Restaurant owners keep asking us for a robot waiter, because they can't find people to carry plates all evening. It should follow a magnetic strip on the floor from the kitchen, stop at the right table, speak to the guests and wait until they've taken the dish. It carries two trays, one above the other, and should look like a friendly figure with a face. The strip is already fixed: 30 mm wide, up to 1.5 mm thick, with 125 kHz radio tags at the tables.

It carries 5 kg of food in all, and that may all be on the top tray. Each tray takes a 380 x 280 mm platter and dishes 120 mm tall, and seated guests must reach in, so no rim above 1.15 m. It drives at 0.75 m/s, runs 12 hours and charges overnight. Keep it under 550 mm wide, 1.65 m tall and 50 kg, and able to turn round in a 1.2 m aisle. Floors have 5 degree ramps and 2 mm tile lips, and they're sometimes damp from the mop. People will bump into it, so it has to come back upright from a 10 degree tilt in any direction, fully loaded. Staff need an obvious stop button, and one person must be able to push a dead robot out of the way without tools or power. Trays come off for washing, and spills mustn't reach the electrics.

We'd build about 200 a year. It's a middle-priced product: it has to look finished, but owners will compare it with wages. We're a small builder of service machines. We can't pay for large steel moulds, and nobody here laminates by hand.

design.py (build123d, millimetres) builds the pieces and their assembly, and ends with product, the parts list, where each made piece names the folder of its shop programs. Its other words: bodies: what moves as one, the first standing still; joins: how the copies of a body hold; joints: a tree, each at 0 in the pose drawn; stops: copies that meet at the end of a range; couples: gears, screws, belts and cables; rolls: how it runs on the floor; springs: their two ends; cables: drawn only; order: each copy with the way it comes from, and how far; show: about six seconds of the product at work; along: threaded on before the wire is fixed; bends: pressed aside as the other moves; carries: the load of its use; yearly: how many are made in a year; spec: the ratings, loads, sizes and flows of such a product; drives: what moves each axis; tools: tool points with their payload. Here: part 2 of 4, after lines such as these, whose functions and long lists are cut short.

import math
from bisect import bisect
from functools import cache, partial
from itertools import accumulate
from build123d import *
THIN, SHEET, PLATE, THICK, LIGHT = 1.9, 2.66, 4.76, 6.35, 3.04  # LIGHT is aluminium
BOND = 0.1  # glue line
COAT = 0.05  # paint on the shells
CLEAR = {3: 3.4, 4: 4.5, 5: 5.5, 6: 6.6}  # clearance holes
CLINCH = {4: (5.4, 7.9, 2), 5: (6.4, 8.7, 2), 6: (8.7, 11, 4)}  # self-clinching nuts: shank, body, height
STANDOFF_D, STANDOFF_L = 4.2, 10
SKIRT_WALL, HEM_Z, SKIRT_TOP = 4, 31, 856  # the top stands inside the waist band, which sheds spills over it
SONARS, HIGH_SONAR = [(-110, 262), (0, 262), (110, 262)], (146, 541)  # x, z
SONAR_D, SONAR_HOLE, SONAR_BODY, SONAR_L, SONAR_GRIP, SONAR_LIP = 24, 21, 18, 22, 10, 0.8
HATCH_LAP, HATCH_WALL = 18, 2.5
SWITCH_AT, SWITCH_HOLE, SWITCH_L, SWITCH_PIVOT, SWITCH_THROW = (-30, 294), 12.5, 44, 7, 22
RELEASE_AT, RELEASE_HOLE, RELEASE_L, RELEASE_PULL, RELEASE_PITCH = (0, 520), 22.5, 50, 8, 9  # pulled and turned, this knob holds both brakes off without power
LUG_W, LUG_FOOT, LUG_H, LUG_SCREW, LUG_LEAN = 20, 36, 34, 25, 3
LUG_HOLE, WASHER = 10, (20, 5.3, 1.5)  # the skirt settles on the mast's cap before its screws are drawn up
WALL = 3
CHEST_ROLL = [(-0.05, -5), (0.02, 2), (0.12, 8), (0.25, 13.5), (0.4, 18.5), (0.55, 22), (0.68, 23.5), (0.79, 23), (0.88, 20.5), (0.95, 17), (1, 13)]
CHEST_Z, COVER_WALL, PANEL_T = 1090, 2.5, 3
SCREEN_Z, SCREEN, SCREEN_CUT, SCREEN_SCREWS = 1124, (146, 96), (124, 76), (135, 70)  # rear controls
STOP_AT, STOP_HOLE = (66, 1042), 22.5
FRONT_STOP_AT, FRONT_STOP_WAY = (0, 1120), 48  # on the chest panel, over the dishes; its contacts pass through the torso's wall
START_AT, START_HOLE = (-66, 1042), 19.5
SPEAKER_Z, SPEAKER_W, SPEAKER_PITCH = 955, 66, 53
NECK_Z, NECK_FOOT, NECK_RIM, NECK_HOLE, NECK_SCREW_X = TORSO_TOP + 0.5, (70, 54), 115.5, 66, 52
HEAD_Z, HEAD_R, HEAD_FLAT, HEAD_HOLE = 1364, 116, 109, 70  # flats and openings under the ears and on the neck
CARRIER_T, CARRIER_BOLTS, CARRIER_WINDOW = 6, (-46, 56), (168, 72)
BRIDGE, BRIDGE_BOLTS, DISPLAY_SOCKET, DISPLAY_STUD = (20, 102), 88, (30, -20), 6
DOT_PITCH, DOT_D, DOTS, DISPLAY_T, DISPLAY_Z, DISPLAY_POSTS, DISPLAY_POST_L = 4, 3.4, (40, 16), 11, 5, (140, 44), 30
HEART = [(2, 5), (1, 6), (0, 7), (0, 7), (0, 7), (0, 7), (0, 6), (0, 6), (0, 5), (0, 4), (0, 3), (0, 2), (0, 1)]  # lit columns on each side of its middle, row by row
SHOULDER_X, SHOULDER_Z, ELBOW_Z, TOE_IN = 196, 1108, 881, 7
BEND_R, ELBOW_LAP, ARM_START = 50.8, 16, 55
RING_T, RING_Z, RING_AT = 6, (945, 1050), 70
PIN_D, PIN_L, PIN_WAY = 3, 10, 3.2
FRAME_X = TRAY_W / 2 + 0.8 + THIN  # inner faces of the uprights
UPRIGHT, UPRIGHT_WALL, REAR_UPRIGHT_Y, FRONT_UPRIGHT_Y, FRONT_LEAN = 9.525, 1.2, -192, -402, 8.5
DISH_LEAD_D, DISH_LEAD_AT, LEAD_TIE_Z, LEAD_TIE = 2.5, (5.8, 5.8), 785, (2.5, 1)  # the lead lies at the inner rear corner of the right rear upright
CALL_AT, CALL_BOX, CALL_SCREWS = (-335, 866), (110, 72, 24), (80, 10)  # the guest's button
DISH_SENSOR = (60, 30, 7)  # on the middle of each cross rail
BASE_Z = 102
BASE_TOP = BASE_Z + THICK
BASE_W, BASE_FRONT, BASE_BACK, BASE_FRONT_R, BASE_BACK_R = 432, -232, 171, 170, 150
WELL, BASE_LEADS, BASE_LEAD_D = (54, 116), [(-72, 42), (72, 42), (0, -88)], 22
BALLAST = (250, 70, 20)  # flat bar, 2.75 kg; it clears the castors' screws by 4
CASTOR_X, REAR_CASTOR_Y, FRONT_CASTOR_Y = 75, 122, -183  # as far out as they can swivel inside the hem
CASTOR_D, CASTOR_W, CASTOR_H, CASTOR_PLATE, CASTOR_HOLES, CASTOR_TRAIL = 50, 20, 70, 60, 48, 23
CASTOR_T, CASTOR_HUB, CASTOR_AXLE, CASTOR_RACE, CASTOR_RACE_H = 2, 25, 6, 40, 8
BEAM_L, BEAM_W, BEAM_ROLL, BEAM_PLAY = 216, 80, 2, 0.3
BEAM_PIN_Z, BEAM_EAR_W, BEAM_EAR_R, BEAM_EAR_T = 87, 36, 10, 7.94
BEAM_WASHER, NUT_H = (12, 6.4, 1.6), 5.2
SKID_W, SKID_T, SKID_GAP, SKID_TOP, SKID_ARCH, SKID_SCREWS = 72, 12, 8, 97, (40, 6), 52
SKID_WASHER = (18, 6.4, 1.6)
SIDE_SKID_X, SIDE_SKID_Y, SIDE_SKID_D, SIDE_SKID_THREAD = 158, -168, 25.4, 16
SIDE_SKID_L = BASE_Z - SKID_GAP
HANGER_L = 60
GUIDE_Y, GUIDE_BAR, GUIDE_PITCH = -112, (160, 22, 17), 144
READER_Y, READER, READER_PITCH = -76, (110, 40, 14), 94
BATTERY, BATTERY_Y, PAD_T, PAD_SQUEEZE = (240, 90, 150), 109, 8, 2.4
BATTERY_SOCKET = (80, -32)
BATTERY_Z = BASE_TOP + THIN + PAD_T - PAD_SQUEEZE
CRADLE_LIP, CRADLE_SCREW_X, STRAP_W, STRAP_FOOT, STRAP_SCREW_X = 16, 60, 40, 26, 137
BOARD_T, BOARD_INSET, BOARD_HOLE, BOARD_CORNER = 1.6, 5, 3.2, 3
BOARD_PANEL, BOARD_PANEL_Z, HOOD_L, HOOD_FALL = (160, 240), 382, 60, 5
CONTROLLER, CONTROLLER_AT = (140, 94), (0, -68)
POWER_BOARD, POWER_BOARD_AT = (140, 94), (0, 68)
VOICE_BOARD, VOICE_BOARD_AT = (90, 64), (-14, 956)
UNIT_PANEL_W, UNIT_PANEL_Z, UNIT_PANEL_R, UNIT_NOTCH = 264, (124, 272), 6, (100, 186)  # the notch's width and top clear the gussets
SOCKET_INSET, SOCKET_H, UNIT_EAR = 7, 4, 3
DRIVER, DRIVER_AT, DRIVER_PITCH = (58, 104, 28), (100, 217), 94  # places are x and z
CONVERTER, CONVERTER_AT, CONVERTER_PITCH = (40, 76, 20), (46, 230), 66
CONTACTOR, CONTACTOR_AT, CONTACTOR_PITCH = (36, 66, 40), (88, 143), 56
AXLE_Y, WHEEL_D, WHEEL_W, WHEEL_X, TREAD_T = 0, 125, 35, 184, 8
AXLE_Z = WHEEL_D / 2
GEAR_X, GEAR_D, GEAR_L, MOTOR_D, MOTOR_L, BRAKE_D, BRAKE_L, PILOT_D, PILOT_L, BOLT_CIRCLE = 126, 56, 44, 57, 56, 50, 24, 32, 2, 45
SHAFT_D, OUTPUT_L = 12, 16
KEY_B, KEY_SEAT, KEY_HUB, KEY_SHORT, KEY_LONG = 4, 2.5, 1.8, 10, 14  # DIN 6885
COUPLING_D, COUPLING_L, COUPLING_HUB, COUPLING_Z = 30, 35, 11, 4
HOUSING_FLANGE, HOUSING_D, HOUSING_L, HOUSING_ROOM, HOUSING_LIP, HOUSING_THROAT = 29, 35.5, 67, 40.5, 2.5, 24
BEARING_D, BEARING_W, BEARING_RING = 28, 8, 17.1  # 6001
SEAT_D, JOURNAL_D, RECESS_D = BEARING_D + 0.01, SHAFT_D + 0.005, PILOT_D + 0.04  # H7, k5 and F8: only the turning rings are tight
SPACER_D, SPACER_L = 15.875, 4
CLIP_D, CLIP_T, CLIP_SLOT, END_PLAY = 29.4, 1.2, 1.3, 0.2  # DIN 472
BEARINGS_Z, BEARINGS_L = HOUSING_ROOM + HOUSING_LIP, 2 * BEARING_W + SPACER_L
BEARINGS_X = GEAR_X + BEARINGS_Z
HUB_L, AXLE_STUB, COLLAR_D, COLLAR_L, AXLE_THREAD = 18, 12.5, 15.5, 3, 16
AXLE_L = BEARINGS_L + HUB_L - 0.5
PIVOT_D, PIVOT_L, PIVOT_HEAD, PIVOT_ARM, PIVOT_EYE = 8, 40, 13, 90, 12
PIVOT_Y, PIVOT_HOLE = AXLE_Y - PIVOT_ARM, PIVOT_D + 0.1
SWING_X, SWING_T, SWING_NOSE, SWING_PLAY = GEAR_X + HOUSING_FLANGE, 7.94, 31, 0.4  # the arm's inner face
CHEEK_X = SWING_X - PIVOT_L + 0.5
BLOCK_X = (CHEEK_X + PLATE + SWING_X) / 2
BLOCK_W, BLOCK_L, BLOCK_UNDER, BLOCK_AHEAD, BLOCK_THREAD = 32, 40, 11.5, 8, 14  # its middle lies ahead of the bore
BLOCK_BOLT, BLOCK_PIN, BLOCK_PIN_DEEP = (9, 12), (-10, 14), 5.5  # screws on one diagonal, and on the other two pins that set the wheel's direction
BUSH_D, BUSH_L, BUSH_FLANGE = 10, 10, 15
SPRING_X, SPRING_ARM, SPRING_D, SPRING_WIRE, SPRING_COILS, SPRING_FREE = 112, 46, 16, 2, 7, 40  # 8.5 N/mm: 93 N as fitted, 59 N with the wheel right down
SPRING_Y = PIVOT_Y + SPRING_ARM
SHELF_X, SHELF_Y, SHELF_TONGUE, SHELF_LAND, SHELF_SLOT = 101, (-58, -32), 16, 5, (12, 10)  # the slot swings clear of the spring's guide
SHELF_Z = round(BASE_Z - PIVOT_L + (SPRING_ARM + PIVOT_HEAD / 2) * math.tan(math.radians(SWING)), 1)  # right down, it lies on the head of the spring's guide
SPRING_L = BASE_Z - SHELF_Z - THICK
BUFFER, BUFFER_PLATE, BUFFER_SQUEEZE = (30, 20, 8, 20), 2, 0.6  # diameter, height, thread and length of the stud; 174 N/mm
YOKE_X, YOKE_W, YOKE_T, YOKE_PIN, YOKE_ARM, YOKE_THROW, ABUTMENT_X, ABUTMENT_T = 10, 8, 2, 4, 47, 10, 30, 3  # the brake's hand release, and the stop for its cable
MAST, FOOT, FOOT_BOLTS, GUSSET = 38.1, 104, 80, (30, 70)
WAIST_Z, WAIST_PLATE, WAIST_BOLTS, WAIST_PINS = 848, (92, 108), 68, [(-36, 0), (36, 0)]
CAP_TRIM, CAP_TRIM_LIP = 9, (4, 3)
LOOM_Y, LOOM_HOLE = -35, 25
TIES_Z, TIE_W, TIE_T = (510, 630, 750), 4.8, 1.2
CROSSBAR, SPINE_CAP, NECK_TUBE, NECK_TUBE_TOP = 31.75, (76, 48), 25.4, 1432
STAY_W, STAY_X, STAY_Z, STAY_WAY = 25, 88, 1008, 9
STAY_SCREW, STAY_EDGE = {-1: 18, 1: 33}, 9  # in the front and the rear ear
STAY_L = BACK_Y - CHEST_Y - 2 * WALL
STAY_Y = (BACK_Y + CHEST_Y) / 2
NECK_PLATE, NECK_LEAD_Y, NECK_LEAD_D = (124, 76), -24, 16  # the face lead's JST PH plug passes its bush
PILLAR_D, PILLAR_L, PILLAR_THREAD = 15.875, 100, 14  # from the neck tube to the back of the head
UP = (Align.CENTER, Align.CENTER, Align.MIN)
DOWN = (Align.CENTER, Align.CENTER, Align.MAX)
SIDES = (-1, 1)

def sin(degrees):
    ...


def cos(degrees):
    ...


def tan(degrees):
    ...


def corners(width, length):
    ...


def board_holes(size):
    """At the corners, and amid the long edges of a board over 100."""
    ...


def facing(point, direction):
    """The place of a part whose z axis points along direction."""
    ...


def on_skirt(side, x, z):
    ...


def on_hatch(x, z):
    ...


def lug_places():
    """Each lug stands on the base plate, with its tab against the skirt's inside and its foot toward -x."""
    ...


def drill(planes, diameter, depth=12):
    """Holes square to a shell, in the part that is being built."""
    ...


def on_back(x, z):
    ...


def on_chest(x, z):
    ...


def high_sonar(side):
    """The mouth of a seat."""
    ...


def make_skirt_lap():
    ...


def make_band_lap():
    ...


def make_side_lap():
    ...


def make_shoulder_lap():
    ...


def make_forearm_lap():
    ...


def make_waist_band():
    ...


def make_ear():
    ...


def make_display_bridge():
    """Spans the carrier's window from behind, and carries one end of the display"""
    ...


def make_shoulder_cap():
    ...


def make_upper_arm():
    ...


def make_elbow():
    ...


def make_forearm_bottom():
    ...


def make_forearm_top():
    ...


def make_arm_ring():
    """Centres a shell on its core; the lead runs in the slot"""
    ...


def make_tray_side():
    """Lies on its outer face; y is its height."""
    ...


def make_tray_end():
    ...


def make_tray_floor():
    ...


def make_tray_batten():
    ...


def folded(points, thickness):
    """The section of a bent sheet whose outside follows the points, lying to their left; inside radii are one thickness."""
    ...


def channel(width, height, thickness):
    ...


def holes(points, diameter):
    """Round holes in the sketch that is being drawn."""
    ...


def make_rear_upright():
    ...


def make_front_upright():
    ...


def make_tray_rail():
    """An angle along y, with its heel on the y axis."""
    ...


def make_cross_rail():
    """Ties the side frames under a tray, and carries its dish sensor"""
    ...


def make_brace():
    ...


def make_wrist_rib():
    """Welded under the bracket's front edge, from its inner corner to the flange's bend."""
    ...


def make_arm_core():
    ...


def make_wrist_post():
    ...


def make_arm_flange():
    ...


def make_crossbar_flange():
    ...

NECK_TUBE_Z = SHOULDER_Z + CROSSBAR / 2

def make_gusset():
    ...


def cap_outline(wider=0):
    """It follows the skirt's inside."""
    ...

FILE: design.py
def make_cap_trim():
    """Pushed on round the cap's edge."""
    reach, lip = CAP_TRIM_LIP
    with BuildPart() as trim:
        with BuildSketch(Plane.XY.offset(-lip)):
            add(cap_outline(CAP_TRIM))
        extrude(amount=THICK + 2 * lip)
        fillet(trim.edges().filter_by(GeomType.BSPLINE), 5)
        with BuildSketch():
            add(cap_outline(-reach))
        extrude(amount=2 * THICK, both=True, mode=Mode.SUBTRACT)
        with BuildSketch():
            add(cap_outline())
        extrude(amount=THICK, mode=Mode.SUBTRACT)
    return trim.part


def make_waist_plate():
    with BuildPart() as plate:
        with BuildSketch():
            RectangleRounded(*WAIST_PLATE, 10)
            holes(corners(WAIST_BOLTS, WAIST_BOLTS), CLEAR[6])
            holes([(0, 0)], 20)  # vents the spine
            holes(WAIST_PINS, PIN_WAY)
            holes([(0, LOOM_Y)], LOOM_HOLE)
        extrude(amount=PLATE)
    return plate.part


def make_neck_plate():
    with BuildPart() as plate:
        with BuildSketch():
            SlotOverall(*NECK_PLATE)
            RectangleRounded(NECK_TUBE + 0.4, NECK_TUBE + 0.4, 1, mode=Mode.SUBTRACT)
            holes([(s * NECK_SCREW_X, 0) for s in SIDES], 4)  # M4
            holes([(0, NECK_LEAD_Y)], NECK_LEAD_D)  # for the face loom
        extrude(amount=PLATE)
    return plate.part


def make_torso_stay():
    """A strap from the chest to the back. The rear ear has a nut, and a way through for the chest's screw and its key."""
    section = Plane.YZ * folded([(-STAY_L / 2, STAY_SCREW[-1] + STAY_EDGE), (-STAY_L / 2, 0), (STAY_L / 2, 0), (STAY_L / 2, STAY_SCREW[1] + STAY_EDGE)], SHEET)
    with BuildPart() as stay:
        extrude(section, STAY_W / 2, both=True)
        for side, at, hole in ((-1, STAY_SCREW[-1], CLEAR[4]), (1, STAY_SCREW[-1], STAY_WAY), (1, STAY_SCREW[1], CLINCH[4][0])):
            drill([Plane((0, side * STAY_L / 2, at), z_dir=(0, 1, 0))], hole)
    return stay.part


def make_board_plate():
    with BuildPart() as plate:
        with BuildSketch():
            RectangleRounded(VOICE_BOARD[0] + 8, VOICE_BOARD[1] + 8, 5)
            holes(board_holes(VOICE_BOARD), STANDOFF_D)
        extrude(amount=THIN)
    return plate.part


# ======== Chassis

BLOCK_BOLTS, BLOCK_DOWELS = ([(s * x, s * y - BLOCK_AHEAD) for s in SIDES] for x, y in (BLOCK_BOLT, BLOCK_PIN))
BLOCK_SCREWS, BLOCK_PINS = ([(s * BLOCK_X + x, PIVOT_Y + y) for s in SIDES for x, y in points] for points in (BLOCK_BOLTS, BLOCK_DOWELS))
SPRINGS, BUFFERS = ([(s * x, SPRING_Y) for s in SIDES] for x in (SPRING_X, BLOCK_X))
HANGERS = [(s * pitch / 2, y) for y, pitch in ((GUIDE_Y, GUIDE_PITCH), (READER_Y, READER_PITCH)) for s in SIDES]
BATTERY_SCREWS = [(s * x, BATTERY_Y) for x in (CRADLE_SCREW_X, STRAP_SCREW_X) for s in SIDES]
SIDE_SKIDS = [(s * SIDE_SKID_X, SIDE_SKID_Y) for s in SIDES]


def make_base_plate():
    lugs = [(place * Pos(-LUG_SCREW, 0, -BASE_TOP)).position for place in lug_places()]
    with BuildPart() as plate:
        with BuildSketch() as outline:
            with Locations((0, (BASE_FRONT + BASE_BACK) / 2)):
                Rectangle(BASE_W, BASE_BACK - BASE_FRONT)
            fillet(outline.vertices().group_by(Axis.Y)[0], BASE_FRONT_R)
            fillet(outline.vertices().group_by(Axis.Y)[-1], BASE_BACK_R)
            with Locations(*[(s * BASE_W / 2, AXLE_Y) for s in SIDES]):
                RectangleRounded(2 * WELL[0], WELL[1], 8, mode=Mode.SUBTRACT)
            holes(corners(FOOT_BOLTS, FOOT_BOLTS) + SPRINGS, 6)  # M6
            holes(BUFFERS, BUFFER[2])  # M8
            holes(BLOCK_SCREWS + SIDE_SKIDS, CLEAR[6])
            holes(BLOCK_PINS, PIN_D)
            holes(lugs, LUG_HOLE)
            holes(HANGERS, CLEAR[4])
            holes(BATTERY_SCREWS, 5)  # M5
            holes(BASE_LEADS, BASE_LEAD_D)
        extrude(amount=THICK)
    return plate.part


CASTOR_BOLTS = corners(CASTOR_HOLES, CASTOR_HOLES)
BEAM_NUTS = [(s * CASTOR_X + x, y) for s in SIDES for x, y in CASTOR_BOLTS]
SKID_HOLES = [(s * SKID_SCREWS / 2, BEAM_PIN_Z) for s in SIDES]


def castor_beam(height):
    section = Plane.YZ * channel(BEAM_W, height, SHEET)
    with BuildPart() as beam:
        extrude(section, BEAM_L / 2, both=True)
        with Locations(*BEAM_NUTS):
            Hole(CLINCH[6][0] / 2)
    return beam.part


def make_rear_beam():
    return castor_beam(BASE_Z - CASTOR_H)


def make_ballast():
    """Welded by its ends under the base plate, inside the rear beam."""
    with BuildPart() as bar:
        Box(*BALLAST, align=DOWN)
    return bar.part


def make_castor_beam():
    """The front one. Its flanges stop on the base plate at each end of its roll."""
    blank = castor_beam(BASE_Z - CASTOR_H - round(BEAM_L / 2 * tan(BEAM_ROLL), 1))
    with BuildPart() as beam:
        add(blank)
        with BuildSketch(Plane.XZ):
            with Locations((0, BEAM_PIN_Z - CASTOR_H)):
                Circle(PIVOT_D / 2 + 0.1)
        extrude(amount=BEAM_W, both=True, mode=Mode.SUBTRACT)
        with BuildSketch(Plane.XZ):
            with Locations(*[(x, z - CASTOR_H) for x, z in SKID_HOLES]):
                Circle(CLINCH[6][0] / 2)
        extrude(amount=BEAM_W, mode=Mode.SUBTRACT)
    return beam.part


def make_beam_ear():
    """About the beam's pin. The pair is welded under the base plate on a mandrel."""
    top = BASE_Z - BEAM_PIN_Z
    with BuildPart() as ear:
        with BuildSketch():
            with BuildLine():
                Polyline((BEAM_EAR_R, 0), (BEAM_EAR_W / 2, top), (-BEAM_EAR_W / 2, top), (-BEAM_EAR_R, 0))
                ThreePointArc((-BEAM_EAR_R, 0), (0, -BEAM_EAR_R), (BEAM_EAR_R, 0))
            make_face()
            holes([(0, 0)], BUSH_D)  # H7
        extrude(amount=BEAM_EAR_T, dir=(0, 0, 1))
    return ear.part


def make_skid():
    """Its y is the height over the floor; its toes straddle the magnetic strip."""
    with BuildPart() as skid:
        with BuildSketch() as outline:
            with Locations((0, SKID_GAP)):
                Rectangle(SKID_W, SKID_TOP - SKID_GAP, align=(Align.CENTER, Align.MIN))
                SlotOverall(SKID_ARCH[0], 2 * SKID_ARCH[1], mode=Mode.SUBTRACT)
            fillet(outline.vertices().group_by(Axis.X)[0] + outline.vertices().group_by(Axis.X)[-1], 5)
            with Locations((0, SKID_TOP)):
                SlotCenterToCenter(2 * (SKID_TOP - BEAM_PIN_Z), PIVOT_HEAD + 3, rotation=90, mode=Mode.SUBTRACT)
            holes(SKID_HOLES, CLEAR[6])
        extrude(amount=SKID_T)
    return skid.part


def make_side_skid():
    with BuildPart() as skid:
        Cylinder(SIDE_SKID_D / 2, SIDE_SKID_L, align=DOWN)
        chamfer(skid.edges().filter_by(GeomType.CIRCLE), 0.5)
        Cylinder(3, SIDE_SKID_THREAD, align=DOWN, mode=Mode.SUBTRACT)  # M6
        Cylinder(2.5, SIDE_SKID_THREAD + 3, align=DOWN, mode=Mode.SUBTRACT)
    return skid.part


def make_skirt_lug():
    section = Plane.XZ * folded([(-LUG_FOOT, 0), (0, 0), (-LUG_H * tan(LUG_LEAN), LUG_H)], SHEET)
    with BuildPart() as lug:
        extrude(section, LUG_W / 2, both=True)
        with Locations((-LUG_SCREW, 0, 0)):
            Hole(CLINCH[5][0] / 2)
    return lug.part


def make_battery_cradle():
    section = Plane.YZ * channel(BATTERY[1] + 1 + 2 * THIN, CRADLE_LIP, THIN)
    with BuildPart() as cradle:
        extrude(section, BATTERY[0] / 2 - 10, both=True)
        with Locations(*[(s * CRADLE_SCREW_X, 0, 0) for s in SIDES]):
            Hole(CLEAR[5] / 2)
    return cradle.part


def make_battery_pad():
    with BuildPart() as pad:
        with BuildSketch():
            RectangleRounded(BATTERY[0] - 24, BATTERY[1] - 6, 5)
            holes([(s * CRADLE_SCREW_X, 0) for s in SIDES], 14)
        extrude(amount=PAD_T)
    return pad.part


def make_battery_strap():
    x, top = BATTERY[0] / 2 + 0.5, BATTERY_Z + BATTERY[2] - BASE_TOP
    section = Plane.XZ * folded([(-x - STRAP_FOOT, 0), (-x, 0), (-x, top), (x, top), (x, 0), (x + STRAP_FOOT, 0)], THIN)
    with BuildPart() as strap:
        extrude(section, STRAP_W / 2, both=True)
        with Locations(*[(s * STRAP_SCREW_X, 0, 0) for s in SIDES]):
            Hole(CLEAR[5] / 2)
    return strap.part


def make_pillar():
    with BuildPart() as rod:
        Cylinder(PILLAR_D / 2, PILLAR_L, align=UP)
        chamfer(rod.edges().filter_by(GeomType.CIRCLE), 0.5)
        with Locations(Plane.XY.offset(PILLAR_L), Plane.YX):
            Cylinder(3, PILLAR_THREAD, align=DOWN, mode=Mode.SUBTRACT)  # M6
            Cylinder(2.5, PILLAR_THREAD + 3, align=DOWN, mode=Mode.SUBTRACT)
    return rod.part


PANEL_POSTS = [(at[0] + x, at[1] + y) for size, at in ((CONTROLLER, CONTROLLER_AT), (POWER_BOARD, POWER_BOARD_AT)) for x, y in board_holes(size)]
UNIT_NUTS = [(s * at[0], at[1] + t * pitch / 2) for at, pitch in ((DRIVER_AT, DRIVER_PITCH), (CONVERTER_AT, CONVERTER_PITCH)) for s in SIDES for t in SIDES]
UNIT_NUTS += [(CONTACTOR_AT[0] + s * CONTACTOR_PITCH / 2, CONTACTOR_AT[1]) for s in SIDES]


def make_board_panel():
    top = BOARD_PANEL[0] / 2
    section = Plane.XZ * folded([(-top, 0), (top, 0), (top - HOOD_L * sin(HOOD_FALL), HOOD_L * cos(HOOD_FALL))], THIN)
    with BuildPart() as panel:
        extrude(section, BOARD_PANEL[1] / 2, both=True)
        drill([Plane((*at, 0)) for at in PANEL_POSTS], STANDOFF_D, 2 * THIN)
    return panel.part


def make_unit_panel():
    """Its y is the height over the floor."""
    with BuildPart() as panel:
        with BuildSketch() as outline:
            with Locations((0, UNIT_PANEL_Z[0])):
                Rectangle(UNIT_PANEL_W, UNIT_PANEL_Z[1] - UNIT_PANEL_Z[0], align=(Align.CENTER, Align.MIN))
            Rectangle(*UNIT_NOTCH, align=(Align.CENTER, Align.MIN), mode=Mode.SUBTRACT)
            fillet(outline.vertices(), UNIT_PANEL_R)
            holes(UNIT_NUTS, CLINCH[4][0])
        extrude(amount=THIN)
    return panel.part


def bare_board(size):
    with BuildPart() as board:
        with BuildSketch():
            RectangleRounded(*size, BOARD_CORNER)
            holes(board_holes(size), BOARD_HOLE)
        extrude(amount=BOARD_T)
    return board.part


def make_controller_board():
    return bare_board(CONTROLLER)


def make_power_board():
    return bare_board(POWER_BOARD)


def make_voice_board():
    return bare_board(VOICE_BOARD)


# ======== Drives. Round pieces stand along z, which points out to the wheel

BOLTS = [(BOLT_CIRCLE / 2 * cos(a), BOLT_CIRCLE / 2 * sin(a)) for a in range(45, 360, 90)]


def make_swing_arm():
    """About the wheel's axis, with x to the rear. With shelf and cheek it is welded to a fork."""
    taper = math.degrees(math.asin((SWING_NOSE - PIVOT_EYE) / PIVOT_ARM))
    eye, nose = ([(x - r * sin(taper), s * r * cos(taper)) for s in SIDES] for x, r in ((-PIVOT_ARM, PIVOT_EYE), (0, SWING_NOSE)))
    with BuildPart() as arm:
        with BuildSketch():
            with BuildLine():
                Line(eye[0], nose[0])
                ThreePointArc(nose[0], (SWING_NOSE, 0), nose[1])
                Line(nose[1], eye[1])
                ThreePointArc(eye[1], (-PIVOT_ARM - PIVOT_EYE, 0), eye[0])
            make_face()
            holes([(0, 0)], HOUSING_D + SWING_PLAY)
            holes(BOLTS, CLEAR[5])
            holes([(-PIVOT_ARM, 0)], 6)  # M6
        extrude(amount=SWING_T, dir=(0, 0, 1))
    return arm.part


def make_swing_cheek():
    """About the pivot."""
    tail, low, high = SHELF_Y[0] - PIVOT_Y, SHELF_Z - SHELF_LAND - AXLE_Z, SHELF_Z + THICK + SHELF_LAND - AXLE_Z
    with BuildPart() as cheek:
        with BuildSketch():
            with BuildLine():
                Polyline((0, -PIVOT_EYE), (tail, low), (tail, high), (tail - SHELF_TONGUE, high), (0, PIVOT_EYE))
                ThreePointArc((0, PIVOT_EYE), (-PIVOT_EYE, 0), (0, -PIVOT_EYE))
            make_face()
            holes([(0, 0)], PIVOT_HOLE)
        extrude(amount=PLATE, dir=(0, 0, 1))
    return cheek.part


def make_spring_shelf():
    """Spring and buffer stand on it, and its tongue lies between arm and cheek; x and y are the robot's. Turned over, it serves the other side."""
    (front, rear), cheek = SHELF_Y, CHEEK_X + PLATE
    with BuildPart() as shelf:
        with BuildSketch() as outline:
            Polygon((SHELF_X, front), (cheek, front), (cheek, front - SHELF_TONGUE), (SWING_X, front - SHELF_TONGUE), (SWING_X, rear), (SHELF_X, rear), align=None)
            fillet(outline.vertices().group_by(Axis.X)[0], 5)
            with Locations((SPRING_X, SPRING_Y)):
                SlotOverall(*SHELF_SLOT, rotation=90, mode=Mode.SUBTRACT)
        extrude(amount=THICK)
    return shelf.part


def make_wheel_spring():
    return ring(SPRING_D, SPRING_D - 2 * SPRING_WIRE, SPRING_L)


def make_pivot_block():
    top = BASE_Z - AXLE_Z
    with BuildPart() as block:
        with Locations((0, -BLOCK_AHEAD, top)):
            Box(BLOCK_W, BLOCK_L, top + BLOCK_UNDER, align=DOWN)
        with Locations(Plane.YZ):
            Hole(BUSH_D / 2)  # H7
        chamfer(block.edges().filter_by(GeomType.CIRCLE), 0.4)
        with Locations(*[(*at, top) for at in BLOCK_BOLTS]):
            Cylinder(3, BLOCK_THREAD, align=DOWN, mode=Mode.SUBTRACT)  # M6
            Cylinder(2.5, BLOCK_THREAD + 3, align=DOWN, mode=Mode.SUBTRACT)
        with Locations(*[(*at, top) for at in BLOCK_DOWELS]):
            Cylinder(PIN_D / 2, BLOCK_PIN_DEEP, align=DOWN, mode=Mode.SUBTRACT)
    return block.part


CLIP_Z = BEARINGS_Z + BEARINGS_L + END_PLAY


def make_bearing_housing():
    """It sits on the gearhead's pilot and shuts the coupling in; four screws from the wheel's side clamp arm, housing and gearhead."""
    with BuildPart() as housing:
        Cylinder(GEAR_D / 2, HOUSING_FLANGE, align=UP)
        Cylinder(HOUSING_D / 2, HOUSING_L, align=UP)
        Cylinder(RECESS_D / 2, HOUSING_ROOM, align=UP, mode=Mode.SUBTRACT)
        with Locations((0, 0, BEARINGS_Z)):
            Cylinder(SEAT_D / 2, HOUSING_L, align=UP, mode=Mode.SUBTRACT)  # for two 6001
        rims = housing.edges().filter_by(GeomType.CIRCLE)
        chamfer(rims.group_by(Axis.Z)[-1] + rims.group_by(Axis.Z)[0] + rims.group_by(SortBy.RADIUS)[-1], 0.5)
        Hole(HOUSING_THROAT / 2)
        with Locations((0, 0, CLIP_Z)):
            Cylinder(CLIP_D / 2, CLIP_SLOT, align=UP, mode=Mode.SUBTRACT)
        with Locations(*BOLTS):
            Cylinder(CLEAR[5] / 2, HOUSING_FLANGE, align=UP, mode=Mode.SUBTRACT)
    return housing.part


KEYWAYS = [(-COLLAR_L - AXLE_STUB / 2, KEY_SHORT), (BEARINGS_L + HUB_L / 2, KEY_LONG)]  # middle and length


def make_axle():
    """The origin is the shoulder that the inner bearing stands on."""
    with BuildPart() as axle:
        with Locations((0, 0, -COLLAR_L - AXLE_STUB)):
            Cylinder(SHAFT_D / 2, AXLE_STUB + COLLAR_L + AXLE_L, align=UP)
        chamfer(axle.edges().filter_by(GeomType.CIRCLE), 0.5)
        Cylinder(COLLAR_D / 2, COLLAR_L, align=DOWN)
        Cylinder(JOURNAL_D / 2, BEARINGS_L, align=UP)
        for middle, length in KEYWAYS:
            with BuildSketch(Plane((0, SHAFT_D / 2 - KEY_SEAT, middle), x_dir=(0, 0, 1), z_dir=(0, 1, 0))):
                SlotOverall(length, KEY_B)
            extrude(amount=KEY_SEAT, mode=Mode.SUBTRACT)
        with Locations((0, 0, AXLE_L)):
            Cylinder(2.5, AXLE_THREAD - 4, align=DOWN, mode=Mode.SUBTRACT)  # M5
            Cylinder(2.1, AXLE_THREAD - 1, align=DOWN, mode=Mode.SUBTRACT)
    return axle.part


def ring(outside, bore, height):
    with BuildPart() as part:
        Cylinder(outside / 2, height, align=UP)
        Hole(bore / 2)
    return part.part


def make_bearing_spacer():
    return ring(SPACER_D, SHAFT_D + 0.2, SPACER_L)


# ======== Bought units

def keyed_bore(length):
    """A 12 mm bore with its DIN 6885 keyway, in the part that is being built."""
    Cylinder(SHAFT_D / 2 + 0.01, length, mode=Mode.SUBTRACT)
    Box(KEY_B, SHAFT_D / 2 + KEY_HUB, length, align=(Align.CENTER, Align.MIN, Align.CENTER), mode=Mode.SUBTRACT)


YOKE_R = BRAKE_D / 2 + 1.5


def make_gear_motor():
    with BuildPart() as motor:
        Cylinder(GEAR_D / 2, GEAR_L, align=DOWN)
        with Locations((0, 0, -GEAR_L)):
            Cylinder(MOTOR_D / 2, MOTOR_L, align=DOWN)
        with Locations((0, 0, -GEAR_L - MOTOR_L)):
            Cylinder(BRAKE_D / 2, BRAKE_L, align=DOWN)  # the brake's cover
        chamfer(motor.edges().filter_by(GeomType.CIRCLE).group_by(Axis.Z)[0], 2)
        Cylinder(PILOT_D / 2, PILOT_L, align=UP)
        with Locations((0, 0, PILOT_L)):
            Cylinder(SHAFT_D / 2 + 0.03, 20, align=DOWN, mode=Mode.SUBTRACT)
        with Locations(*BOLTS):
            Cylinder(2.5, 12, align=DOWN, mode=Mode.SUBTRACT)
        with Locations(facing((0, 0, YOKE_X - GEAR_X), (0, 1, 0))):
            Cylinder(YOKE_PIN / 2, 2 * (YOKE_R + YOKE_T))
            Cylinder(YOKE_PIN / 2 + 1, 2 * YOKE_R - 0.6)
        with BuildSketch(Plane.XY.offset(ABUTMENT_X - GEAR_X)):
            with Locations((YOKE_ARM / 2, 0)):
                SlotCenterToCenter(YOKE_ARM, 1.5 * YOKE_W)
            holes([(YOKE_ARM, 0)], 2.5)
        extrude(amount=ABUTMENT_T)
    return motor.part


def make_brake_lever():
    """A yoke on the brake's two pins; drawn toward the gearhead, it lifts the armature off the disc."""
    with BuildPart() as lever:
        with BuildSketch():
            Circle(YOKE_R + YOKE_T)
        extrude(amount=YOKE_W / 2, both=True)
        with BuildSketch():
            with Locations((YOKE_ARM / 2, 0)):
                SlotCenterToCenter(YOKE_ARM, 1.5 * YOKE_W)
            holes([(YOKE_ARM, 0)], 2)
        extrude(amount=YOKE_T / 2, both=True)
        Cylinder(YOKE_R, YOKE_W, mode=Mode.SUBTRACT)
        split(bisect_by=Plane.YZ.offset(-YOKE_W / 2))
        drill([Plane.XZ], YOKE_PIN + 0.2, BRAKE_D)
    return lever.part


def make_gear_motor_shaft():
    with BuildPart() as shaft:
        with Locations((0, 0, OUTPUT_L)):
            Cylinder(SHAFT_D / 2, OUTPUT_L + 17.9, align=DOWN)
        chamfer(shaft.edges().filter_by(GeomType.CIRCLE), 0.5)
        with BuildSketch(Plane((0, SHAFT_D / 2 - KEY_SEAT, OUTPUT_L - 1.5 - KEY_SHORT / 2), x_dir=(0, 0, 1), z_dir=(0, 1, 0))):
            SlotOverall(KEY_SHORT, KEY_B)
        extrude(amount=KEY_B)
    return shaft.part


def sectors(angles, span):
    """The jaws of the coupling, or the arms of its spider."""
    with BuildSketch() as section:
        for angle in angles:
            Polygon((0, 0), *[(COUPLING_D * cos(angle + s * span / 2), COUPLING_D * sin(angle + s * span / 2)) for s in SIDES], align=None)
        Circle(COUPLING_D / 2, mode=Mode.INTERSECT)
        Circle(SHAFT_D / 2 + 3, mode=Mode.SUBTRACT)
    return section.sketch


JAW_L = COUPLING_L - 2 * COUPLING_HUB


def make_coupling_hub():
    jaws = Plane.XY.offset(COUPLING_HUB) * sectors((45, 225), 50)
    with BuildPart() as hub:
        Cylinder(COUPLING_D / 2, COUPLING_HUB, align=UP)
        extrude(jaws, JAW_L - 1, dir=(0, 0, 1))
        keyed_bore(2 * COUPLING_L)
        with Locations(facing((0, 0, COUPLING_HUB / 2), (0, 1, 0))):
            Cylinder(2, COUPLING_D, align=UP, mode=Mode.SUBTRACT)  # the set screw bears on the key
    return hub.part


def make_coupling_spider():
    arms = sectors((0, 90, 180, 270), 39.8)
    with BuildPart() as spider:
        with BuildSketch():
            add(arms)
            Circle(SHAFT_D / 2 + 2.9)
            Rectangle(COUPLING_D - 6, 5)
            Rectangle(5, COUPLING_D - 6)
            Circle(SHAFT_D / 2 + 0.5, mode=Mode.SUBTRACT)
        extrude(amount=JAW_L)
    return spider.part


HUB_X = BEARINGS_X + BEARINGS_L
TREAD_Z = WHEEL_X - WHEEL_W / 2 - HUB_X


def make_wheel_hub():
    """Dished, so that the tread runs over the bearings."""
    rim = WHEEL_D / 2 - TREAD_T
    with BuildPart() as hub:
        with BuildSketch(Plane.XZ):
            Polygon((0, 0), (8.5, 0), (8.5, 5.5), (rim - 5, 5.5), (rim - 4, TREAD_Z), (rim, TREAD_Z), (rim, TREAD_Z + WHEEL_W),
                    (rim - 4, TREAD_Z + WHEEL_W), (rim - 5, 11.5), (15, 11.5), (15, HUB_L), (0, HUB_L), align=None)
        revolve(axis=Axis.Z)
        keyed_bore(3 * HUB_L)
        with PolarLocations(33, 6):
            Hole(9)
    return hub.part


def make_wheel_tread():
    with BuildPart() as tread:
        Cylinder(WHEEL_D / 2, WHEEL_W, align=UP)
        fillet(tread.edges().filter_by(GeomType.CIRCLE), 5)
        Hole(WHEEL_D / 2 - TREAD_T)
    return tread.part


def make_key(length):
    with BuildPart() as key:
        with BuildSketch():
            SlotOverall(length, KEY_B)
        extrude(amount=KEY_B)
    return key.part


def make_bearing_inner():
    with BuildPart() as inner:
        Cylinder(BEARING_RING / 2, BEARING_W, align=UP)
        Hole(SHAFT_D / 2)
        chamfer(inner.edges().filter_by(GeomType.CIRCLE).group_by(SortBy.RADIUS)[0], 0.3)
    return inner.part


def make_bearing_outer():
    with BuildPart() as outer:
        Cylinder(BEARING_D / 2, BEARING_W, align=UP)
        chamfer(outer.edges().filter_by(GeomType.CIRCLE), 0.3)
        Hole(BEARING_RING / 2 + 0.05)
        with Locations((0, 0, 0), (0, 0, BEARING_W)):
            Cylinder(BEARING_D / 2 - 2.2, 0.6, mode=Mode.SUBTRACT)  # the seals lie below the ring's faces
    return outer.part

def make_circlip():
    with BuildPart() as clip:
        with BuildSketch():
            Circle(CLIP_D / 2)
            with Locations((0, -0.6)):
                Circle(CLIP_D / 2 - 2.3, mode=Mode.SUBTRACT)
            with Locations(*[(s * 5.5, -11.2) for s in SIDES]):
                Circle(2.1)
                Circle(1, mode=Mode.SUBTRACT)
            Rectangle(6.6, CLIP_D, align=(Align.CENTER, Align.MAX), mode=Mode.SUBTRACT)
        extrude(amount=CLIP_T)
    return clip.part


def make_bush():
    with BuildPart() as bush:
        Cylinder(BUSH_D / 2, BUSH_L - 1, align=DOWN)
        Cylinder(BUSH_FLANGE / 2, 1, align=UP)
        Hole(PIVOT_D / 2 + 0.02)
    return bush.part


def make_buffer(d, height):
    with BuildPart() as buffer:
        Cone(0.42 * d, d / 2, height, align=DOWN)
        fillet(buffer.edges().group_by(Axis.Z)[0], 0.06 * d)
        Cylinder(d / 2 - 1, BUFFER_PLATE, align=DOWN, mode=Mode.SUBTRACT)
    return buffer.part


def make_buffer_stud(d, height, size, length):
    with BuildPart() as stud:
        Cylinder(size / 2, length, align=UP)
        chamfer(stud.edges().group_by(Axis.Z)[-1], 0.1 * size)
        Cylinder(d / 2 - 1, BUFFER_PLATE, align=DOWN)
    return stud.part


def make_shoulder_screw(length):
    with BuildPart() as screw:
        with Locations((0, 0, length)):
            Cylinder(PIVOT_HEAD / 2, 5.5, align=UP)
        Cylinder(PIVOT_D / 2, length, align=UP)
        Cylinder(3, 11, align=DOWN)
        with BuildSketch(Plane.XY.offset(length + 5.5)):
            RegularPolygon(2, 6, major_radius=False)
        extrude(amount=-3.3, mode=Mode.SUBTRACT)
    return screw.part


CASTOR_CROWN = -CASTOR_T - CASTOR_RACE_H
CASTOR_AXIS = Location((-CASTOR_TRAIL, 0, CASTOR_D / 2 - CASTOR_H), (90, 0, 0))


def make_castor_plate():
    with BuildPart() as plate:
        with BuildSketch():
            RectangleRounded(CASTOR_PLATE, CASTOR_PLATE, 5)
            holes(corners(CASTOR_HOLES, CASTOR_HOLES), 6.2)
        extrude(amount=-CASTOR_T)
        with Locations((0, 0, -CASTOR_T)):
            Cone(0.46 * CASTOR_RACE, 0.36 * CASTOR_RACE, 0.45 * CASTOR_RACE_H, align=DOWN)  # upper ball race
            Cylinder(CASTOR_AXLE / 2 + 1, CASTOR_RACE_H + CASTOR_T + 0.2, align=DOWN)  # king pin
        with Locations((0, 0, CASTOR_CROWN - CASTOR_T - 0.2)):
            Cylinder(CASTOR_AXLE, 1.8, align=DOWN)
    return plate.part


def make_castor_fork():
    with BuildPart() as fork:
        with BuildSketch(Plane.YZ):
            with Locations((0, CASTOR_CROWN - CASTOR_H)):
                RectangleRounded(CASTOR_HUB + 2 * CASTOR_T, 2 * CASTOR_H, 2.5 * CASTOR_T)
                RectangleRounded(CASTOR_HUB, 2 * CASTOR_H - 2 * CASTOR_T, 1.5 * CASTOR_T, mode=Mode.SUBTRACT)
        extrude(amount=2 * CASTOR_D, both=True)
        with BuildSketch(Plane.XZ):
            with Locations((-CASTOR_TRAIL, CASTOR_D / 2 - CASTOR_H)):
                Circle(1.3 * CASTOR_AXLE)
            with Locations((0, CASTOR_CROWN - CASTOR_RACE_H / 2)):
                Rectangle(CASTOR_RACE, CASTOR_RACE_H)
            make_hull()
        extrude(amount=CASTOR_D, both=True, mode=Mode.INTERSECT)
        with Locations((0, 0, CASTOR_CROWN)):
            Cone(CASTOR_RACE / 2, 0.46 * CASTOR_RACE, 0.54 * CASTOR_RACE_H, align=UP)  # lower ball race
            Cylinder(CASTOR_AXLE / 2 + 1.1, 3 * CASTOR_RACE_H, mode=Mode.SUBTRACT)
        with Locations(CASTOR_AXIS):
            Cylinder(CASTOR_AXLE / 2, CASTOR_HUB + 2 * CASTOR_T + CASTOR_AXLE)
    return fork.part


def make_castor_wheel():
    with BuildPart() as wheel:
        with Locations(CASTOR_AXIS):
            Cylinder(CASTOR_D / 2, CASTOR_W)
        fillet(wheel.edges().filter_by(GeomType.CIRCLE), 0.16 * CASTOR_W)
        with Locations(CASTOR_AXIS):
            Cylinder(0.9 * CASTOR_AXLE + 2, CASTOR_HUB - 0.4)
            Cylinder(CASTOR_AXLE / 2 + 0.1, 2 * CASTOR_HUB, mode=Mode.SUBTRACT)
    return wheel.part


def make_battery():
    with BuildPart() as battery:
        Box(*BATTERY, align=UP)
        fillet(battery.edges(), 4)
        with Locations((*BATTERY_SOCKET, BATTERY[2])):
            Box(18, 10, 8, align=UP)  # XT60 socket
    return battery.part


def eared_case(size, pitch, ear, fins=0):
    """A potted or finned unit with a screw ear at each end of its y."""
    with BuildPart() as case:
        with BuildSketch():
            RectangleRounded(size[0], size[1], 3)
            holes([(0, s * pitch / 2) for s in SIDES], CLEAR[4])
        extrude(amount=ear)
        Box(size[0], pitch - 12, size[2], align=UP)
        if fins:
            with Locations((0, 0, size[2])):
                with GridLocations(size[0] / (fins + 1), 0, fins, 1):
                    Box(size[0] / (fins + 1) - 2.5, pitch - 12 - 4 * SOCKET_INSET, 6, align=DOWN, mode=Mode.SUBTRACT)
                with GridLocations(0, pitch - 12 - 2 * SOCKET_INSET, 1, 2):
                    Box(size[0] - 12, 9, SOCKET_H, align=UP)
    return case.part


def make_motor_driver():
    return eared_case(DRIVER, DRIVER_PITCH, UNIT_EAR, fins=7)


def make_converter():
    return eared_case(CONVERTER, CONVERTER_PITCH, UNIT_EAR, fins=5)


def make_contactor():
    case = eared_case(CONTACTOR, CONTACTOR_PITCH, UNIT_EAR)
    with BuildPart() as contactor:
        add(case)
        with Locations((0, 0, CONTACTOR[2])):
            Box(10, 22, SOCKET_H, align=UP)  # the socket for contacts and coil
    return contactor.part


def make_guide_sensor():
    return eared_case((GUIDE_BAR[1], GUIDE_BAR[0], GUIDE_BAR[2]), GUIDE_PITCH, UNIT_EAR)


def make_card_reader():
    return eared_case((READER[1], READER[0], READER[2]), READER_PITCH, UNIT_EAR)


def make_sonar():
    with BuildPart() as sonar:
        with Locations((0, 0, SONAR_LIP)):
            Cylinder(SONAR_D / 2, 4, align=UP)
            fillet(sonar.edges().sort_by(Axis.Z)[-1], 3.5)
            Cylinder(SONAR_BODY / 2, SONAR_L + SONAR_LIP, align=DOWN)
        with BuildSketch(Plane.XY.offset(SONAR_LIP + 4)):
            Circle(7.5)
            Circle(7, mode=Mode.SUBTRACT)
        extrude(amount=-0.6, mode=Mode.SUBTRACT)  # the rubber ring round the transducer
    return sonar.part


def make_sonar_sleeve():
    """It grips and seals in a wall of any thickness."""
    with BuildPart() as sleeve:
        Cylinder(SONAR_HOLE / 2 + 0.35, SONAR_GRIP, align=DOWN)
        chamfer(sleeve.edges().sort_by(Axis.Z)[0], 1)
        Cylinder(SONAR_D / 2, SONAR_LIP, align=UP)
        Hole(SONAR_BODY / 2)
    return sleeve.part


def make_display():
    with BuildPart() as display:
        Box(DOTS[0] * DOT_PITCH, DOTS[1] * DOT_PITCH, DISPLAY_T, align=UP)
        with Locations(*corners(*DISPLAY_POSTS)):
            Cylinder(2, 8, align=UP, mode=Mode.SUBTRACT)
        with Locations(DISPLAY_SOCKET):
            Box(12, 8, 5, align=DOWN)  # JST PH socket
    return display.part


def make_display_eye():
    """The dots that are lit for a heart; the dark ones are left out"""
    dots = [(s * (column + 0.5) * DOT_PITCH, (5.5 - row) * DOT_PITCH) for row, (first, last) in enumerate(HEART) for column in range(first, last + 1) for s in SIDES]
    with BuildPart() as eye:
        with BuildSketch():
            with Locations(*dots):
                RegularPolygon(DOT_D / 2, 6, major_radius=False)
        extrude(amount=0.6)
    return eye.part


def make_touch_panel():
    with BuildPart() as panel:
        with BuildSketch():
            RectangleRounded(*SCREEN, 5)
        extrude(amount=8)
        chamfer(panel.edges().group_by(Axis.Z)[-1], 1.5)
        with Locations((0, 0, 8)):
            Box(110, 64, 1.5, align=DOWN, mode=Mode.SUBTRACT)  # the glass
        with BuildSketch():
            RectangleRounded(SCREEN_CUT[0] - 1, SCREEN_CUT[1] - 1, 4.5)
        extrude(amount=-24)
        with Locations(*corners(*SCREEN_SCREWS)):
            Cylinder(1.5, 6, align=UP, mode=Mode.SUBTRACT)
    return panel.part


def make_speaker():
    """Its frame lies on z = 0, and the sound goes to +z."""
    with BuildPart() as speaker:
        with BuildSketch():
            RectangleRounded(SPEAKER_W, SPEAKER_W, 6)
            holes(corners(SPEAKER_PITCH, SPEAKER_PITCH), 3)
        extrude(amount=-6)
        with Locations((0, 0, -6)):
            Cone(22, 30, 13, align=DOWN)
            Cylinder(22.5, 27, align=DOWN)
        Cone(9, 28, 14, align=DOWN, mode=Mode.SUBTRACT)
    return speaker.part


def make_call_button():
    with BuildPart() as box:
        with BuildSketch():
            RectangleRounded(*CALL_BOX[:2], 4)
        extrude(amount=CALL_BOX[2])
        fillet(box.edges().group_by(Axis.Z)[-1], 1.5)
        with BuildSketch(Plane.XY.offset(CALL_BOX[2])):
            Circle(20)
            Circle(18, mode=Mode.SUBTRACT)
        extrude(amount=-1, mode=Mode.SUBTRACT)  # the light ring round the touch key
        with Locations(*[(s * CALL_SCREWS[0] / 2, CALL_SCREWS[1]) for s in SIDES]):
            Cylinder(1.5, 8, align=UP, mode=Mode.SUBTRACT)
        with Locations(facing((CALL_SCREWS[0] / 2, CALL_BOX[1] / 2, CALL_BOX[2] / 2), (0, 1, 0))):
            Cylinder(4, SOCKET_H, align=UP)  # M8 sensor socket
    return box.part


def make_dish_sensor():
    """It senses a dish through the tray's floor, 10 above it."""
    with BuildPart() as sensor:
        Box(*DISH_SENSOR, align=UP)
        fillet(sensor.edges().group_by(Axis.Z)[-1], 1.5)
        with Locations((-DISH_SENSOR[0] / 2, 0, DISH_SENSOR[2] / 2)):
            Box(2 * SOCKET_H, 8, 4)  # JST PH socket
    return sensor.part


def make_stop_body():
    with BuildPart() as body:
        Cylinder(14.75, 11, align=UP)
        fillet(body.edges().group_by(Axis.Z)[-1], 1.2)
        Cylinder(11, 13, align=DOWN)
        with Locations((0, 0, 11)):
            Cylinder(9.15, 12, mode=Mode.SUBTRACT)
    return body.part


def make_stop_head():
    with BuildPart() as head:
        with Locations((0, 0, 20)):
            Cylinder(20, 19, align=UP)
        fillet(head.edges().group_by(Axis.Z)[-1], 9.5)
        with Locations((0, 0, 10.2)):
            Cylinder(9, 12, align=UP)
    return head.part


def make_stop_contacts():
    with BuildPart() as contacts:
        with Locations((0, 0, -13)):
            Box(29.5, 29.5, 6, align=DOWN)
        with Locations((-5, 0, -19), (5, 0, -19)):
            Box(9.7, 38, 28, align=DOWN)
    return contacts.part


def make_release_body():
    """Both Bowden cables leave its end, over the tags of its contact."""
    with BuildPart() as body:
        Cylinder(14, 4, align=UP)
        chamfer(body.edges().sort_by(Axis.Z)[-1], 1)
        Cylinder(11, 16, align=DOWN)
        Cylinder(10, RELEASE_L, align=DOWN)
        Cylinder(4.1, 60, mode=Mode.SUBTRACT)
        with Locations(*[(s * 2.5, -6, -RELEASE_L) for s in SIDES]):
            Box(0.5, 2.8, 7, align=DOWN)
    return body.part


def make_release_knob():
    with BuildPart() as knob:
        with BuildSketch(Plane.XY.offset(20)):
            SlotOverall(48, 16)
        extrude(amount=10)
        fillet(knob.edges().filter_by(Plane.XY), 3)
        with Locations((0, 0, 4)):
            Cylinder(5, 16, align=UP)
            Cylinder(4, 32, align=DOWN)
    return knob.part


def make_start_body():
    with BuildPart() as body:
        Cylinder(11, 2, align=UP)
        chamfer(body.edges().sort_by(Axis.Z)[-1], 0.8)
        Cylinder(9.5, 16, align=DOWN)
        Cylinder(8.5, 30, align=DOWN)
        with Locations((0, 0, -3.1)):
            Cylinder(7.35, 9, align=UP, mode=Mode.SUBTRACT)
        with Locations((-4.75, 0, -30), (4.75, 0, -30)):
            Box(0.5, 2.8, 7, align=DOWN)
    return body.part


def make_start_button():
    with BuildPart() as button:
        with Locations((0, 0, -0.5)):
            Cylinder(7.25, 2.8, align=UP)
    return button.part


def make_switch_body():
    """Goes in from behind: its shoulder lies on the panel's back, z = 0."""
    with BuildPart() as body:
        Cylinder(6, 11, align=UP)
        Cylinder(8, 2, align=DOWN)
        with Locations((0, 0, -2)):
            Box(16, 32, SWITCH_L - 10, align=DOWN)
        with Locations((0, 0, SWITCH_PIVOT)):
            Sphere(3.6, mode=Mode.SUBTRACT)
            Cylinder(3.4, 8, align=UP, mode=Mode.SUBTRACT)
        with Locations((0, -6, 8 - SWITCH_L), (0, 6, 8 - SWITCH_L)):
            Box(6.3, 0.8, 8, align=DOWN)
    return body.part


def make_switch_rocker():
    with BuildPart() as rocker:
        Sphere(3.5)
        Cone(1.8, 2.6, 17, align=UP)
        with Locations((0, 0, 17)):
            Sphere(2.65)
    return rocker.part


def make_charge_socket():
    """Goes in from behind: its flange lies on the panel's back, z = 0."""
    with BuildPart() as socket:
        Cylinder(8, 11.5, align=UP)
        Cylinder(9.5, 2.5, align=DOWN)
        Cylinder(8, 7.5, align=DOWN)
        with Locations((0, 0, 1)):
            Cylinder(6.6, 11, align=UP, mode=Mode.SUBTRACT)
        with Locations((0, 0, -12)):
            with PolarLocations(3.8, 3):
                Cylinder(1, 21.5, align=UP)
    return socket.part


def make_lead_bush(hole, plate):
    """Slit, so that its barb gives; the slit is left out"""
    with BuildPart() as bush:
        Cylinder(hole / 2 - 0.05, plate + 0.2, align=DOWN)
        with Locations((0, 0, -plate - 0.2)):
            Cone(hole / 2 - 0.4, hole / 2 + 0.4, 2.4, align=DOWN)
        Cylinder(hole / 2 + 1.5, 1.6, align=UP)
        Hole(hole / 2 - 1.5)
    return bush.part


def make_cable_tie():
    """Round the mast and the leads on its front."""
    with BuildPart() as tie:
        for gap, mode in ((TIE_T, Mode.ADD), (0, Mode.SUBTRACT)):
            with BuildSketch():
                Polygon(*[(x * (MAST / 2 + gap), y) for x, y in ((0.6, -MAST / 2 - 7.6 - gap), (1, -MAST / 2 - gap), (1, MAST / 2 + gap), (-1, MAST / 2 + gap),
                                                                 (-1, -MAST / 2 - gap), (-0.6, -MAST / 2 - 7.6 - gap))], align=None)
            extrude(amount=TIE_W, mode=mode)
        with Locations((MAST / 2 + 3.5, 0, TIE_W / 2)):
            Box(6, 7, 8)  # the ratchet
    return tie.part


def make_lead_tie():
    """Round the right rear upright and the lower tray's lead."""
    (width, band), half, reach = LEAD_TIE, UPRIGHT / 2, DISH_LEAD_AT[0] + DISH_LEAD_D / 2 + 0.3
    with BuildPart() as tie:
        for gap, mode in ((band, Mode.ADD), (0, Mode.SUBTRACT)):
            with BuildSketch():
                Polygon((-half - gap, -half - gap), (half + gap, -half - gap), (reach + gap, reach + gap), (-half - gap, half + gap), align=None)
            extrude(amount=width, mode=mode)
        with Locations((-2, half + 3.5, width / 2)):
            Box(4.5, 4, 4.5)  # the ratchet
    return tie.part


# ======== Fasteners

def make_cap_screw(d, length):
    head, key = {3: (5.5, 2.5), 4: (7, 3), 5: (8.5, 4), 6: (10, 5), 8: (13, 6)}[d]
    with BuildPart() as screw:
        Cylinder(head / 2, d, align=UP)
        Cylinder(d / 2, length, align=DOWN)
        with BuildSketch(Plane.XY.offset(d)):
            RegularPolygon(key / 2, 6, major_radius=False)
        extrude(amount=-0.55 * d, mode=Mode.SUBTRACT)
    return screw.part


def make_button_screw(d, length):
    head, key = {3: (5.7, 2), 4: (7.6, 2.5), 5: (9.5, 3), 6: (10.5, 4)}[d]
    with BuildPart() as screw:
        with BuildSketch(Plane.XZ):
            with BuildLine():
                Polyline((0.22 * head, 0.55 * d), (0, 0.55 * d), (0, -length), (d / 2, -length), (d / 2, 0), (head / 2, 0), (head / 2, 0.08 * d))
                RadiusArc((head / 2, 0.08 * d), (0.22 * head, 0.55 * d), -0.6 * head)
            make_face()
        revolve(axis=Axis.Z)
        with BuildSketch(Plane.XY.offset(0.55 * d)):
            RegularPolygon(key / 2, 6, major_radius=False)
        extrude(amount=-0.33 * d, mode=Mode.SUBTRACT)
    return screw.part


def make_set_screw(d, length):
    with BuildPart() as screw:
        Cylinder(d / 2, length, align=DOWN)
        with BuildSketch():
            RegularPolygon(d / 4, 6, major_radius=False)
        extrude(amount=-d / 2, mode=Mode.SUBTRACT)
    return screw.part


def hexagon(flats, bore, height, depth=None):
    """A nut; with a depth, a standoff that is tapped so deep from each end."""
    with BuildPart() as part:
        with BuildSketch():
            RegularPolygon(flats / 2, 6, major_radius=False)
        extrude(amount=height)
        with Locations(Plane.XY.offset(height), Plane.YX):
            Cylinder(bore / 2, depth or height, align=DOWN, mode=Mode.SUBTRACT)
    return part.part


def make_lock_nut():
    nut = hexagon(10, 6, NUT_H)
    with BuildPart() as lock:
        add(nut)
        with Locations((0, 0, NUT_H)):
            Cone(4.7, 4, 1.8, align=UP)  # the nylon ring
        Hole(3)
    return lock.part


def make_display_post():
    with BuildPart() as post:
        with BuildSketch():
            RegularPolygon(3.5, 6, major_radius=False)
        extrude(amount=DISPLAY_POST_L)
        Cylinder(2, 10, align=UP, mode=Mode.SUBTRACT)
        with Locations((0, 0, DISPLAY_POST_L)):
            Cylinder(2, DISPLAY_STUD, align=UP)
    return post.part


def make_spring_pin():
    """The slot is left out"""
    with BuildPart() as pin:
        Cylinder(PIN_D / 2, PIN_L, align=DOWN)
        chamfer(pin.edges().filter_by(GeomType.CIRCLE), 0.3)
        Hole(0.3 * PIN_D)
    return pin.part


def make_clinch_nut(d):
    shank, body, height = CLINCH[d]
    with BuildPart() as nut:
        Cylinder(body / 2, height, align=UP)
        Cylinder(shank / 2, 0.9, align=DOWN)
        Hole(d / 2)
    return nut.part


def make_insert(d, length):
    with BuildPart() as insert:
        Cylinder(d / 2 + 0.5, length, align=DOWN)
        Hole(d / 2)
    return insert.part


# ======== Places

def on_axle(side, x, way=1):
    """On the wheels' axis, with z out to the wheel (or in, for way -1) and y up."""
    return Plane((side * x, AXLE_Y, AXLE_Z), x_dir=(0, side * way, 0), z_dir=(side * way, 0, 0)).location


def sideways(point, side):
    return Plane(point, x_dir=(0, side, 0), z_dir=(side, 0, 0)).location


def under(point):
    return Location(point, (180, 0, 0))


def on_motor(side, x):
    """As on_axle, but with x to the rear on both sides."""
    return on_axle(side, x) * Rot(0, 0, 90 - 90 * side)


def on_unit_panel(x, z):
    """With z toward the hatch."""
    return Plane((x, -MAST / 2, z), x_dir=(-1, 0, 0), z_dir=(0, 1, 0)).location


def stay_places():
    upper = [Location((s * STAY_X, STAY_Y, NECK_TUBE_Z)) for s in SIDES]
    return upper + [Plane((s * MAST / 2, STAY_Y, STAY_Z), x_dir=(0, 0, -s), z_dir=(s, 0, 0)).location for s in SIDES]


FLIP = Rot(180, 0, 0)
FORWARD, BACKWARD = Plane.XZ.location, Plane((0, 0, 0), x_dir=(-1, 0, 0), z_dir=(0, 1, 0)).location
FACE, NAPE = Pos(0, 0, HEAD_Z) * FORWARD, Pos(0, 0, HEAD_Z) * BACKWARD
CASTORS = [(s * CASTOR_X, y) for y in (REAR_CASTOR_Y, FRONT_CASTOR_Y) for s in SIDES]
BEAM_FRONT = Pos(0, FRONT_CASTOR_Y - BEAM_W / 2, 0) * FORWARD
BEAM_PIN_END = Pos(0, FRONT_CASTOR_Y + BEAM_W / 2, BEAM_PIN_Z) * BACKWARD
EAR_FACES = [Pos(0, FRONT_CASTOR_Y, BEAM_PIN_Z) * way * Pos(0, 0, BEAM_W / 2 - SHEET - BEAM_PLAY - 1) for way in (FORWARD, BACKWARD)]
SHELF_PLACES = [Location((0, 0, SHELF_Z + THICK), (0, 180, 0)), Location((0, 0, SHELF_Z))]
COUPLING_X = GEAR_X + COUPLING_Z
SONAR_PLACES = [on_skirt(-1, *at) for at in SONARS] + [high_sonar(s) for s in SIDES]
KEY_SEATS = [Plane((0, SHAFT_D / 2 - KEY_SEAT, middle), x_dir=(0, 0, 1), z_dir=(0, 1, 0)).location for middle, _ in KEYWAYS]
SET_SCREW_L = 6
SET_SCREW_SEAT = facing((0, SHAFT_D / 2 - KEY_SEAT + KEY_B + SET_SCREW_L, COUPLING_HUB / 2), (0, 1, 0))
HUB_PLACES = [place for s in SIDES for place in (on_axle(s, COUPLING_X), on_axle(s, COUPLING_X + COUPLING_L, -1))]
BEARING_PLACES = [on_axle(s, BEARINGS_X + x) for s in SIDES for x in (0, BEARING_W + SPACER_L)]
ELBOW_HALVES = [Plane((0, -BEND_R, BEND_R), x_dir=x, z_dir=z).location for x, z in (((0, 1, 0), (-1, 0, 0)), ((0, 0, -1), (1, 0, 0)))]
RING_PLACES = [*(Location((0, 0, z - ELBOW_Z), 180) for z in RING_Z), FORWARD * Pos(0, 0, RING_AT)]
UPRIGHT_X = FRAME_X + UPRIGHT / 2
SENSOR_Z = BASE_Z - HANGER_L
PANEL_PLACE = Plane((0, MAST / 2, BOARD_PANEL_Z), x_dir=(0, 0, 1), z_dir=(0, 1, 0)).location
BOARD_PLATE = sideways((MAST / 2, *VOICE_BOARD_AT), 1)
DISPLAY_PLACE = FACE * Pos(0, DISPLAY_Z, NECK_TUBE / 2 + DISPLAY_POST_L)
CALL_PLACE = sideways((FRAME_X, *CALL_AT), 1)
FOOT_TOP = BASE_TOP + PLATE
SWITCH_PLACE = on_hatch(*SWITCH_AT).offset(-HATCH_WALL - COAT)
RELEASE_PLACE = on_skirt(1, *RELEASE_AT).offset(COAT)
FRONT_STOP_PLACE = on_chest(*FRONT_STOP_AT).offset(BOND + CHEST_ROLL[-1][1] + PANEL_T)
UNIT_PANEL = Pos(0, -MAST / 2, 0) * FORWARD

if __name__ == "__main__":
    m3x8, m3x10, m4x8, m4x12 = (make_button_screw(*size) for size in ((3, 8), (3, 10), (4, 8), (4, 12)))
    m5x8, m5x12, m5x16, m6x10, m6x12, m6x16, m6x20 = (make_button_screw(*size) for size in ((5, 8), (5, 12), (5, 16), (6, 10), (6, 12), (6, 16), (6, 20)))
    cap5x8, cap5x45, cap6x12, set_screw = make_cap_screw(5, 8), make_cap_screw(5, 45), make_cap_screw(6, 12), make_set_screw(4, SET_SCREW_L)
    clinch4, clinch5, clinch6, pin = make_clinch_nut(4), make_clinch_nut(5), make_clinch_nut(6), make_spring_pin()
    standoff, hanger, display_post = ring(STANDOFF_D, 3, STANDOFF_L), hexagon(7, 4, HANGER_L, 10), make_display_post()
    hatch_insert, chest_insert, carrier_insert, bridge = make_insert(4, SKIRT_WALL), make_insert(4, WALL), make_insert(4, CARRIER_T), make_display_bridge()
    castor_plate, castor_fork, castor_wheel, beam_ear = make_castor_plate(), make_castor_fork(), make_castor_wheel(), make_beam_ear()
    block, bush, pivot_screw, swing_arm, cheek = make_pivot_block(), make_bush(), make_shoulder_screw(PIVOT_L), make_swing_arm(), make_swing_cheek()
    shelf, spring, buffer, buffer_stud, nut = make_spring_shelf(), make_wheel_spring(), make_buffer(*BUFFER[:2]), make_buffer_stud(*BUFFER), hexagon(13, 8, 6.8)
    sleeve, dish_sensor, skid_washer, side_skid, wrist_rib = make_sonar_sleeve(), make_dish_sensor(), ring(*SKID_WASHER), make_side_skid(), make_wrist_rib()
    skirt_lap, band_lap, side_lap, shoulder_lap, forearm_lap = make_skirt_lap(), make_band_lap(), make_side_lap(), make_shoulder_lap(), make_forearm_lap()
    motor, motor_shaft, lever, hub, spider = make_gear_motor(), make_gear_motor_shaft(), make_brake_lever(), make_coupling_hub(), make_coupling_spider()
    housing, inner, outer, spacer, circlip = make_bearing_housing(), make_bearing_inner(), make_bearing_outer(), make_bearing_spacer(), make_circlip()
    axle, short_key, long_key, wheel, tread, washer = make_axle(), make_key(KEY_SHORT), make_key(KEY_LONG), make_wheel_hub(), make_wheel_tread(), ring(*WASHER)
    driver, converter, gusset, stay, lug, sonar = make_motor_driver(), make_converter(), make_gusset(), make_torso_stay(), make_skirt_lug(), make_sonar()
    end_flange, arm_flange, core, post, arm_ring = make_crossbar_flange(), make_arm_flange(), make_arm_core(), make_wrist_post(), make_arm_ring()
    cap, upper_arm, elbow, forearm_top, forearm_bottom = make_shoulder_cap(), make_upper_arm(), make_elbow(), make_forearm_top(), make_forearm_bottom()
    band, ear, eye, lead_bush, tie = make_waist_band(), make_ear(), make_display_eye(), make_lead_bush(BASE_LEAD_D, THICK), make_cable_tie()
    front_upright, rear_upright, rail, cross_rail, brace = make_front_upright(), make_rear_upright(), make_tray_rail(), make_cross_rail(), make_brace()
    tray_side, tray_end, tray_floor, batten = make_tray_side(), make_tray_end(), make_tray_floor(), make_tray_batten()
    stop, start, switch = on_back(*STOP_AT).location, on_back(*START_AT).location, SWITCH_PLACE.location
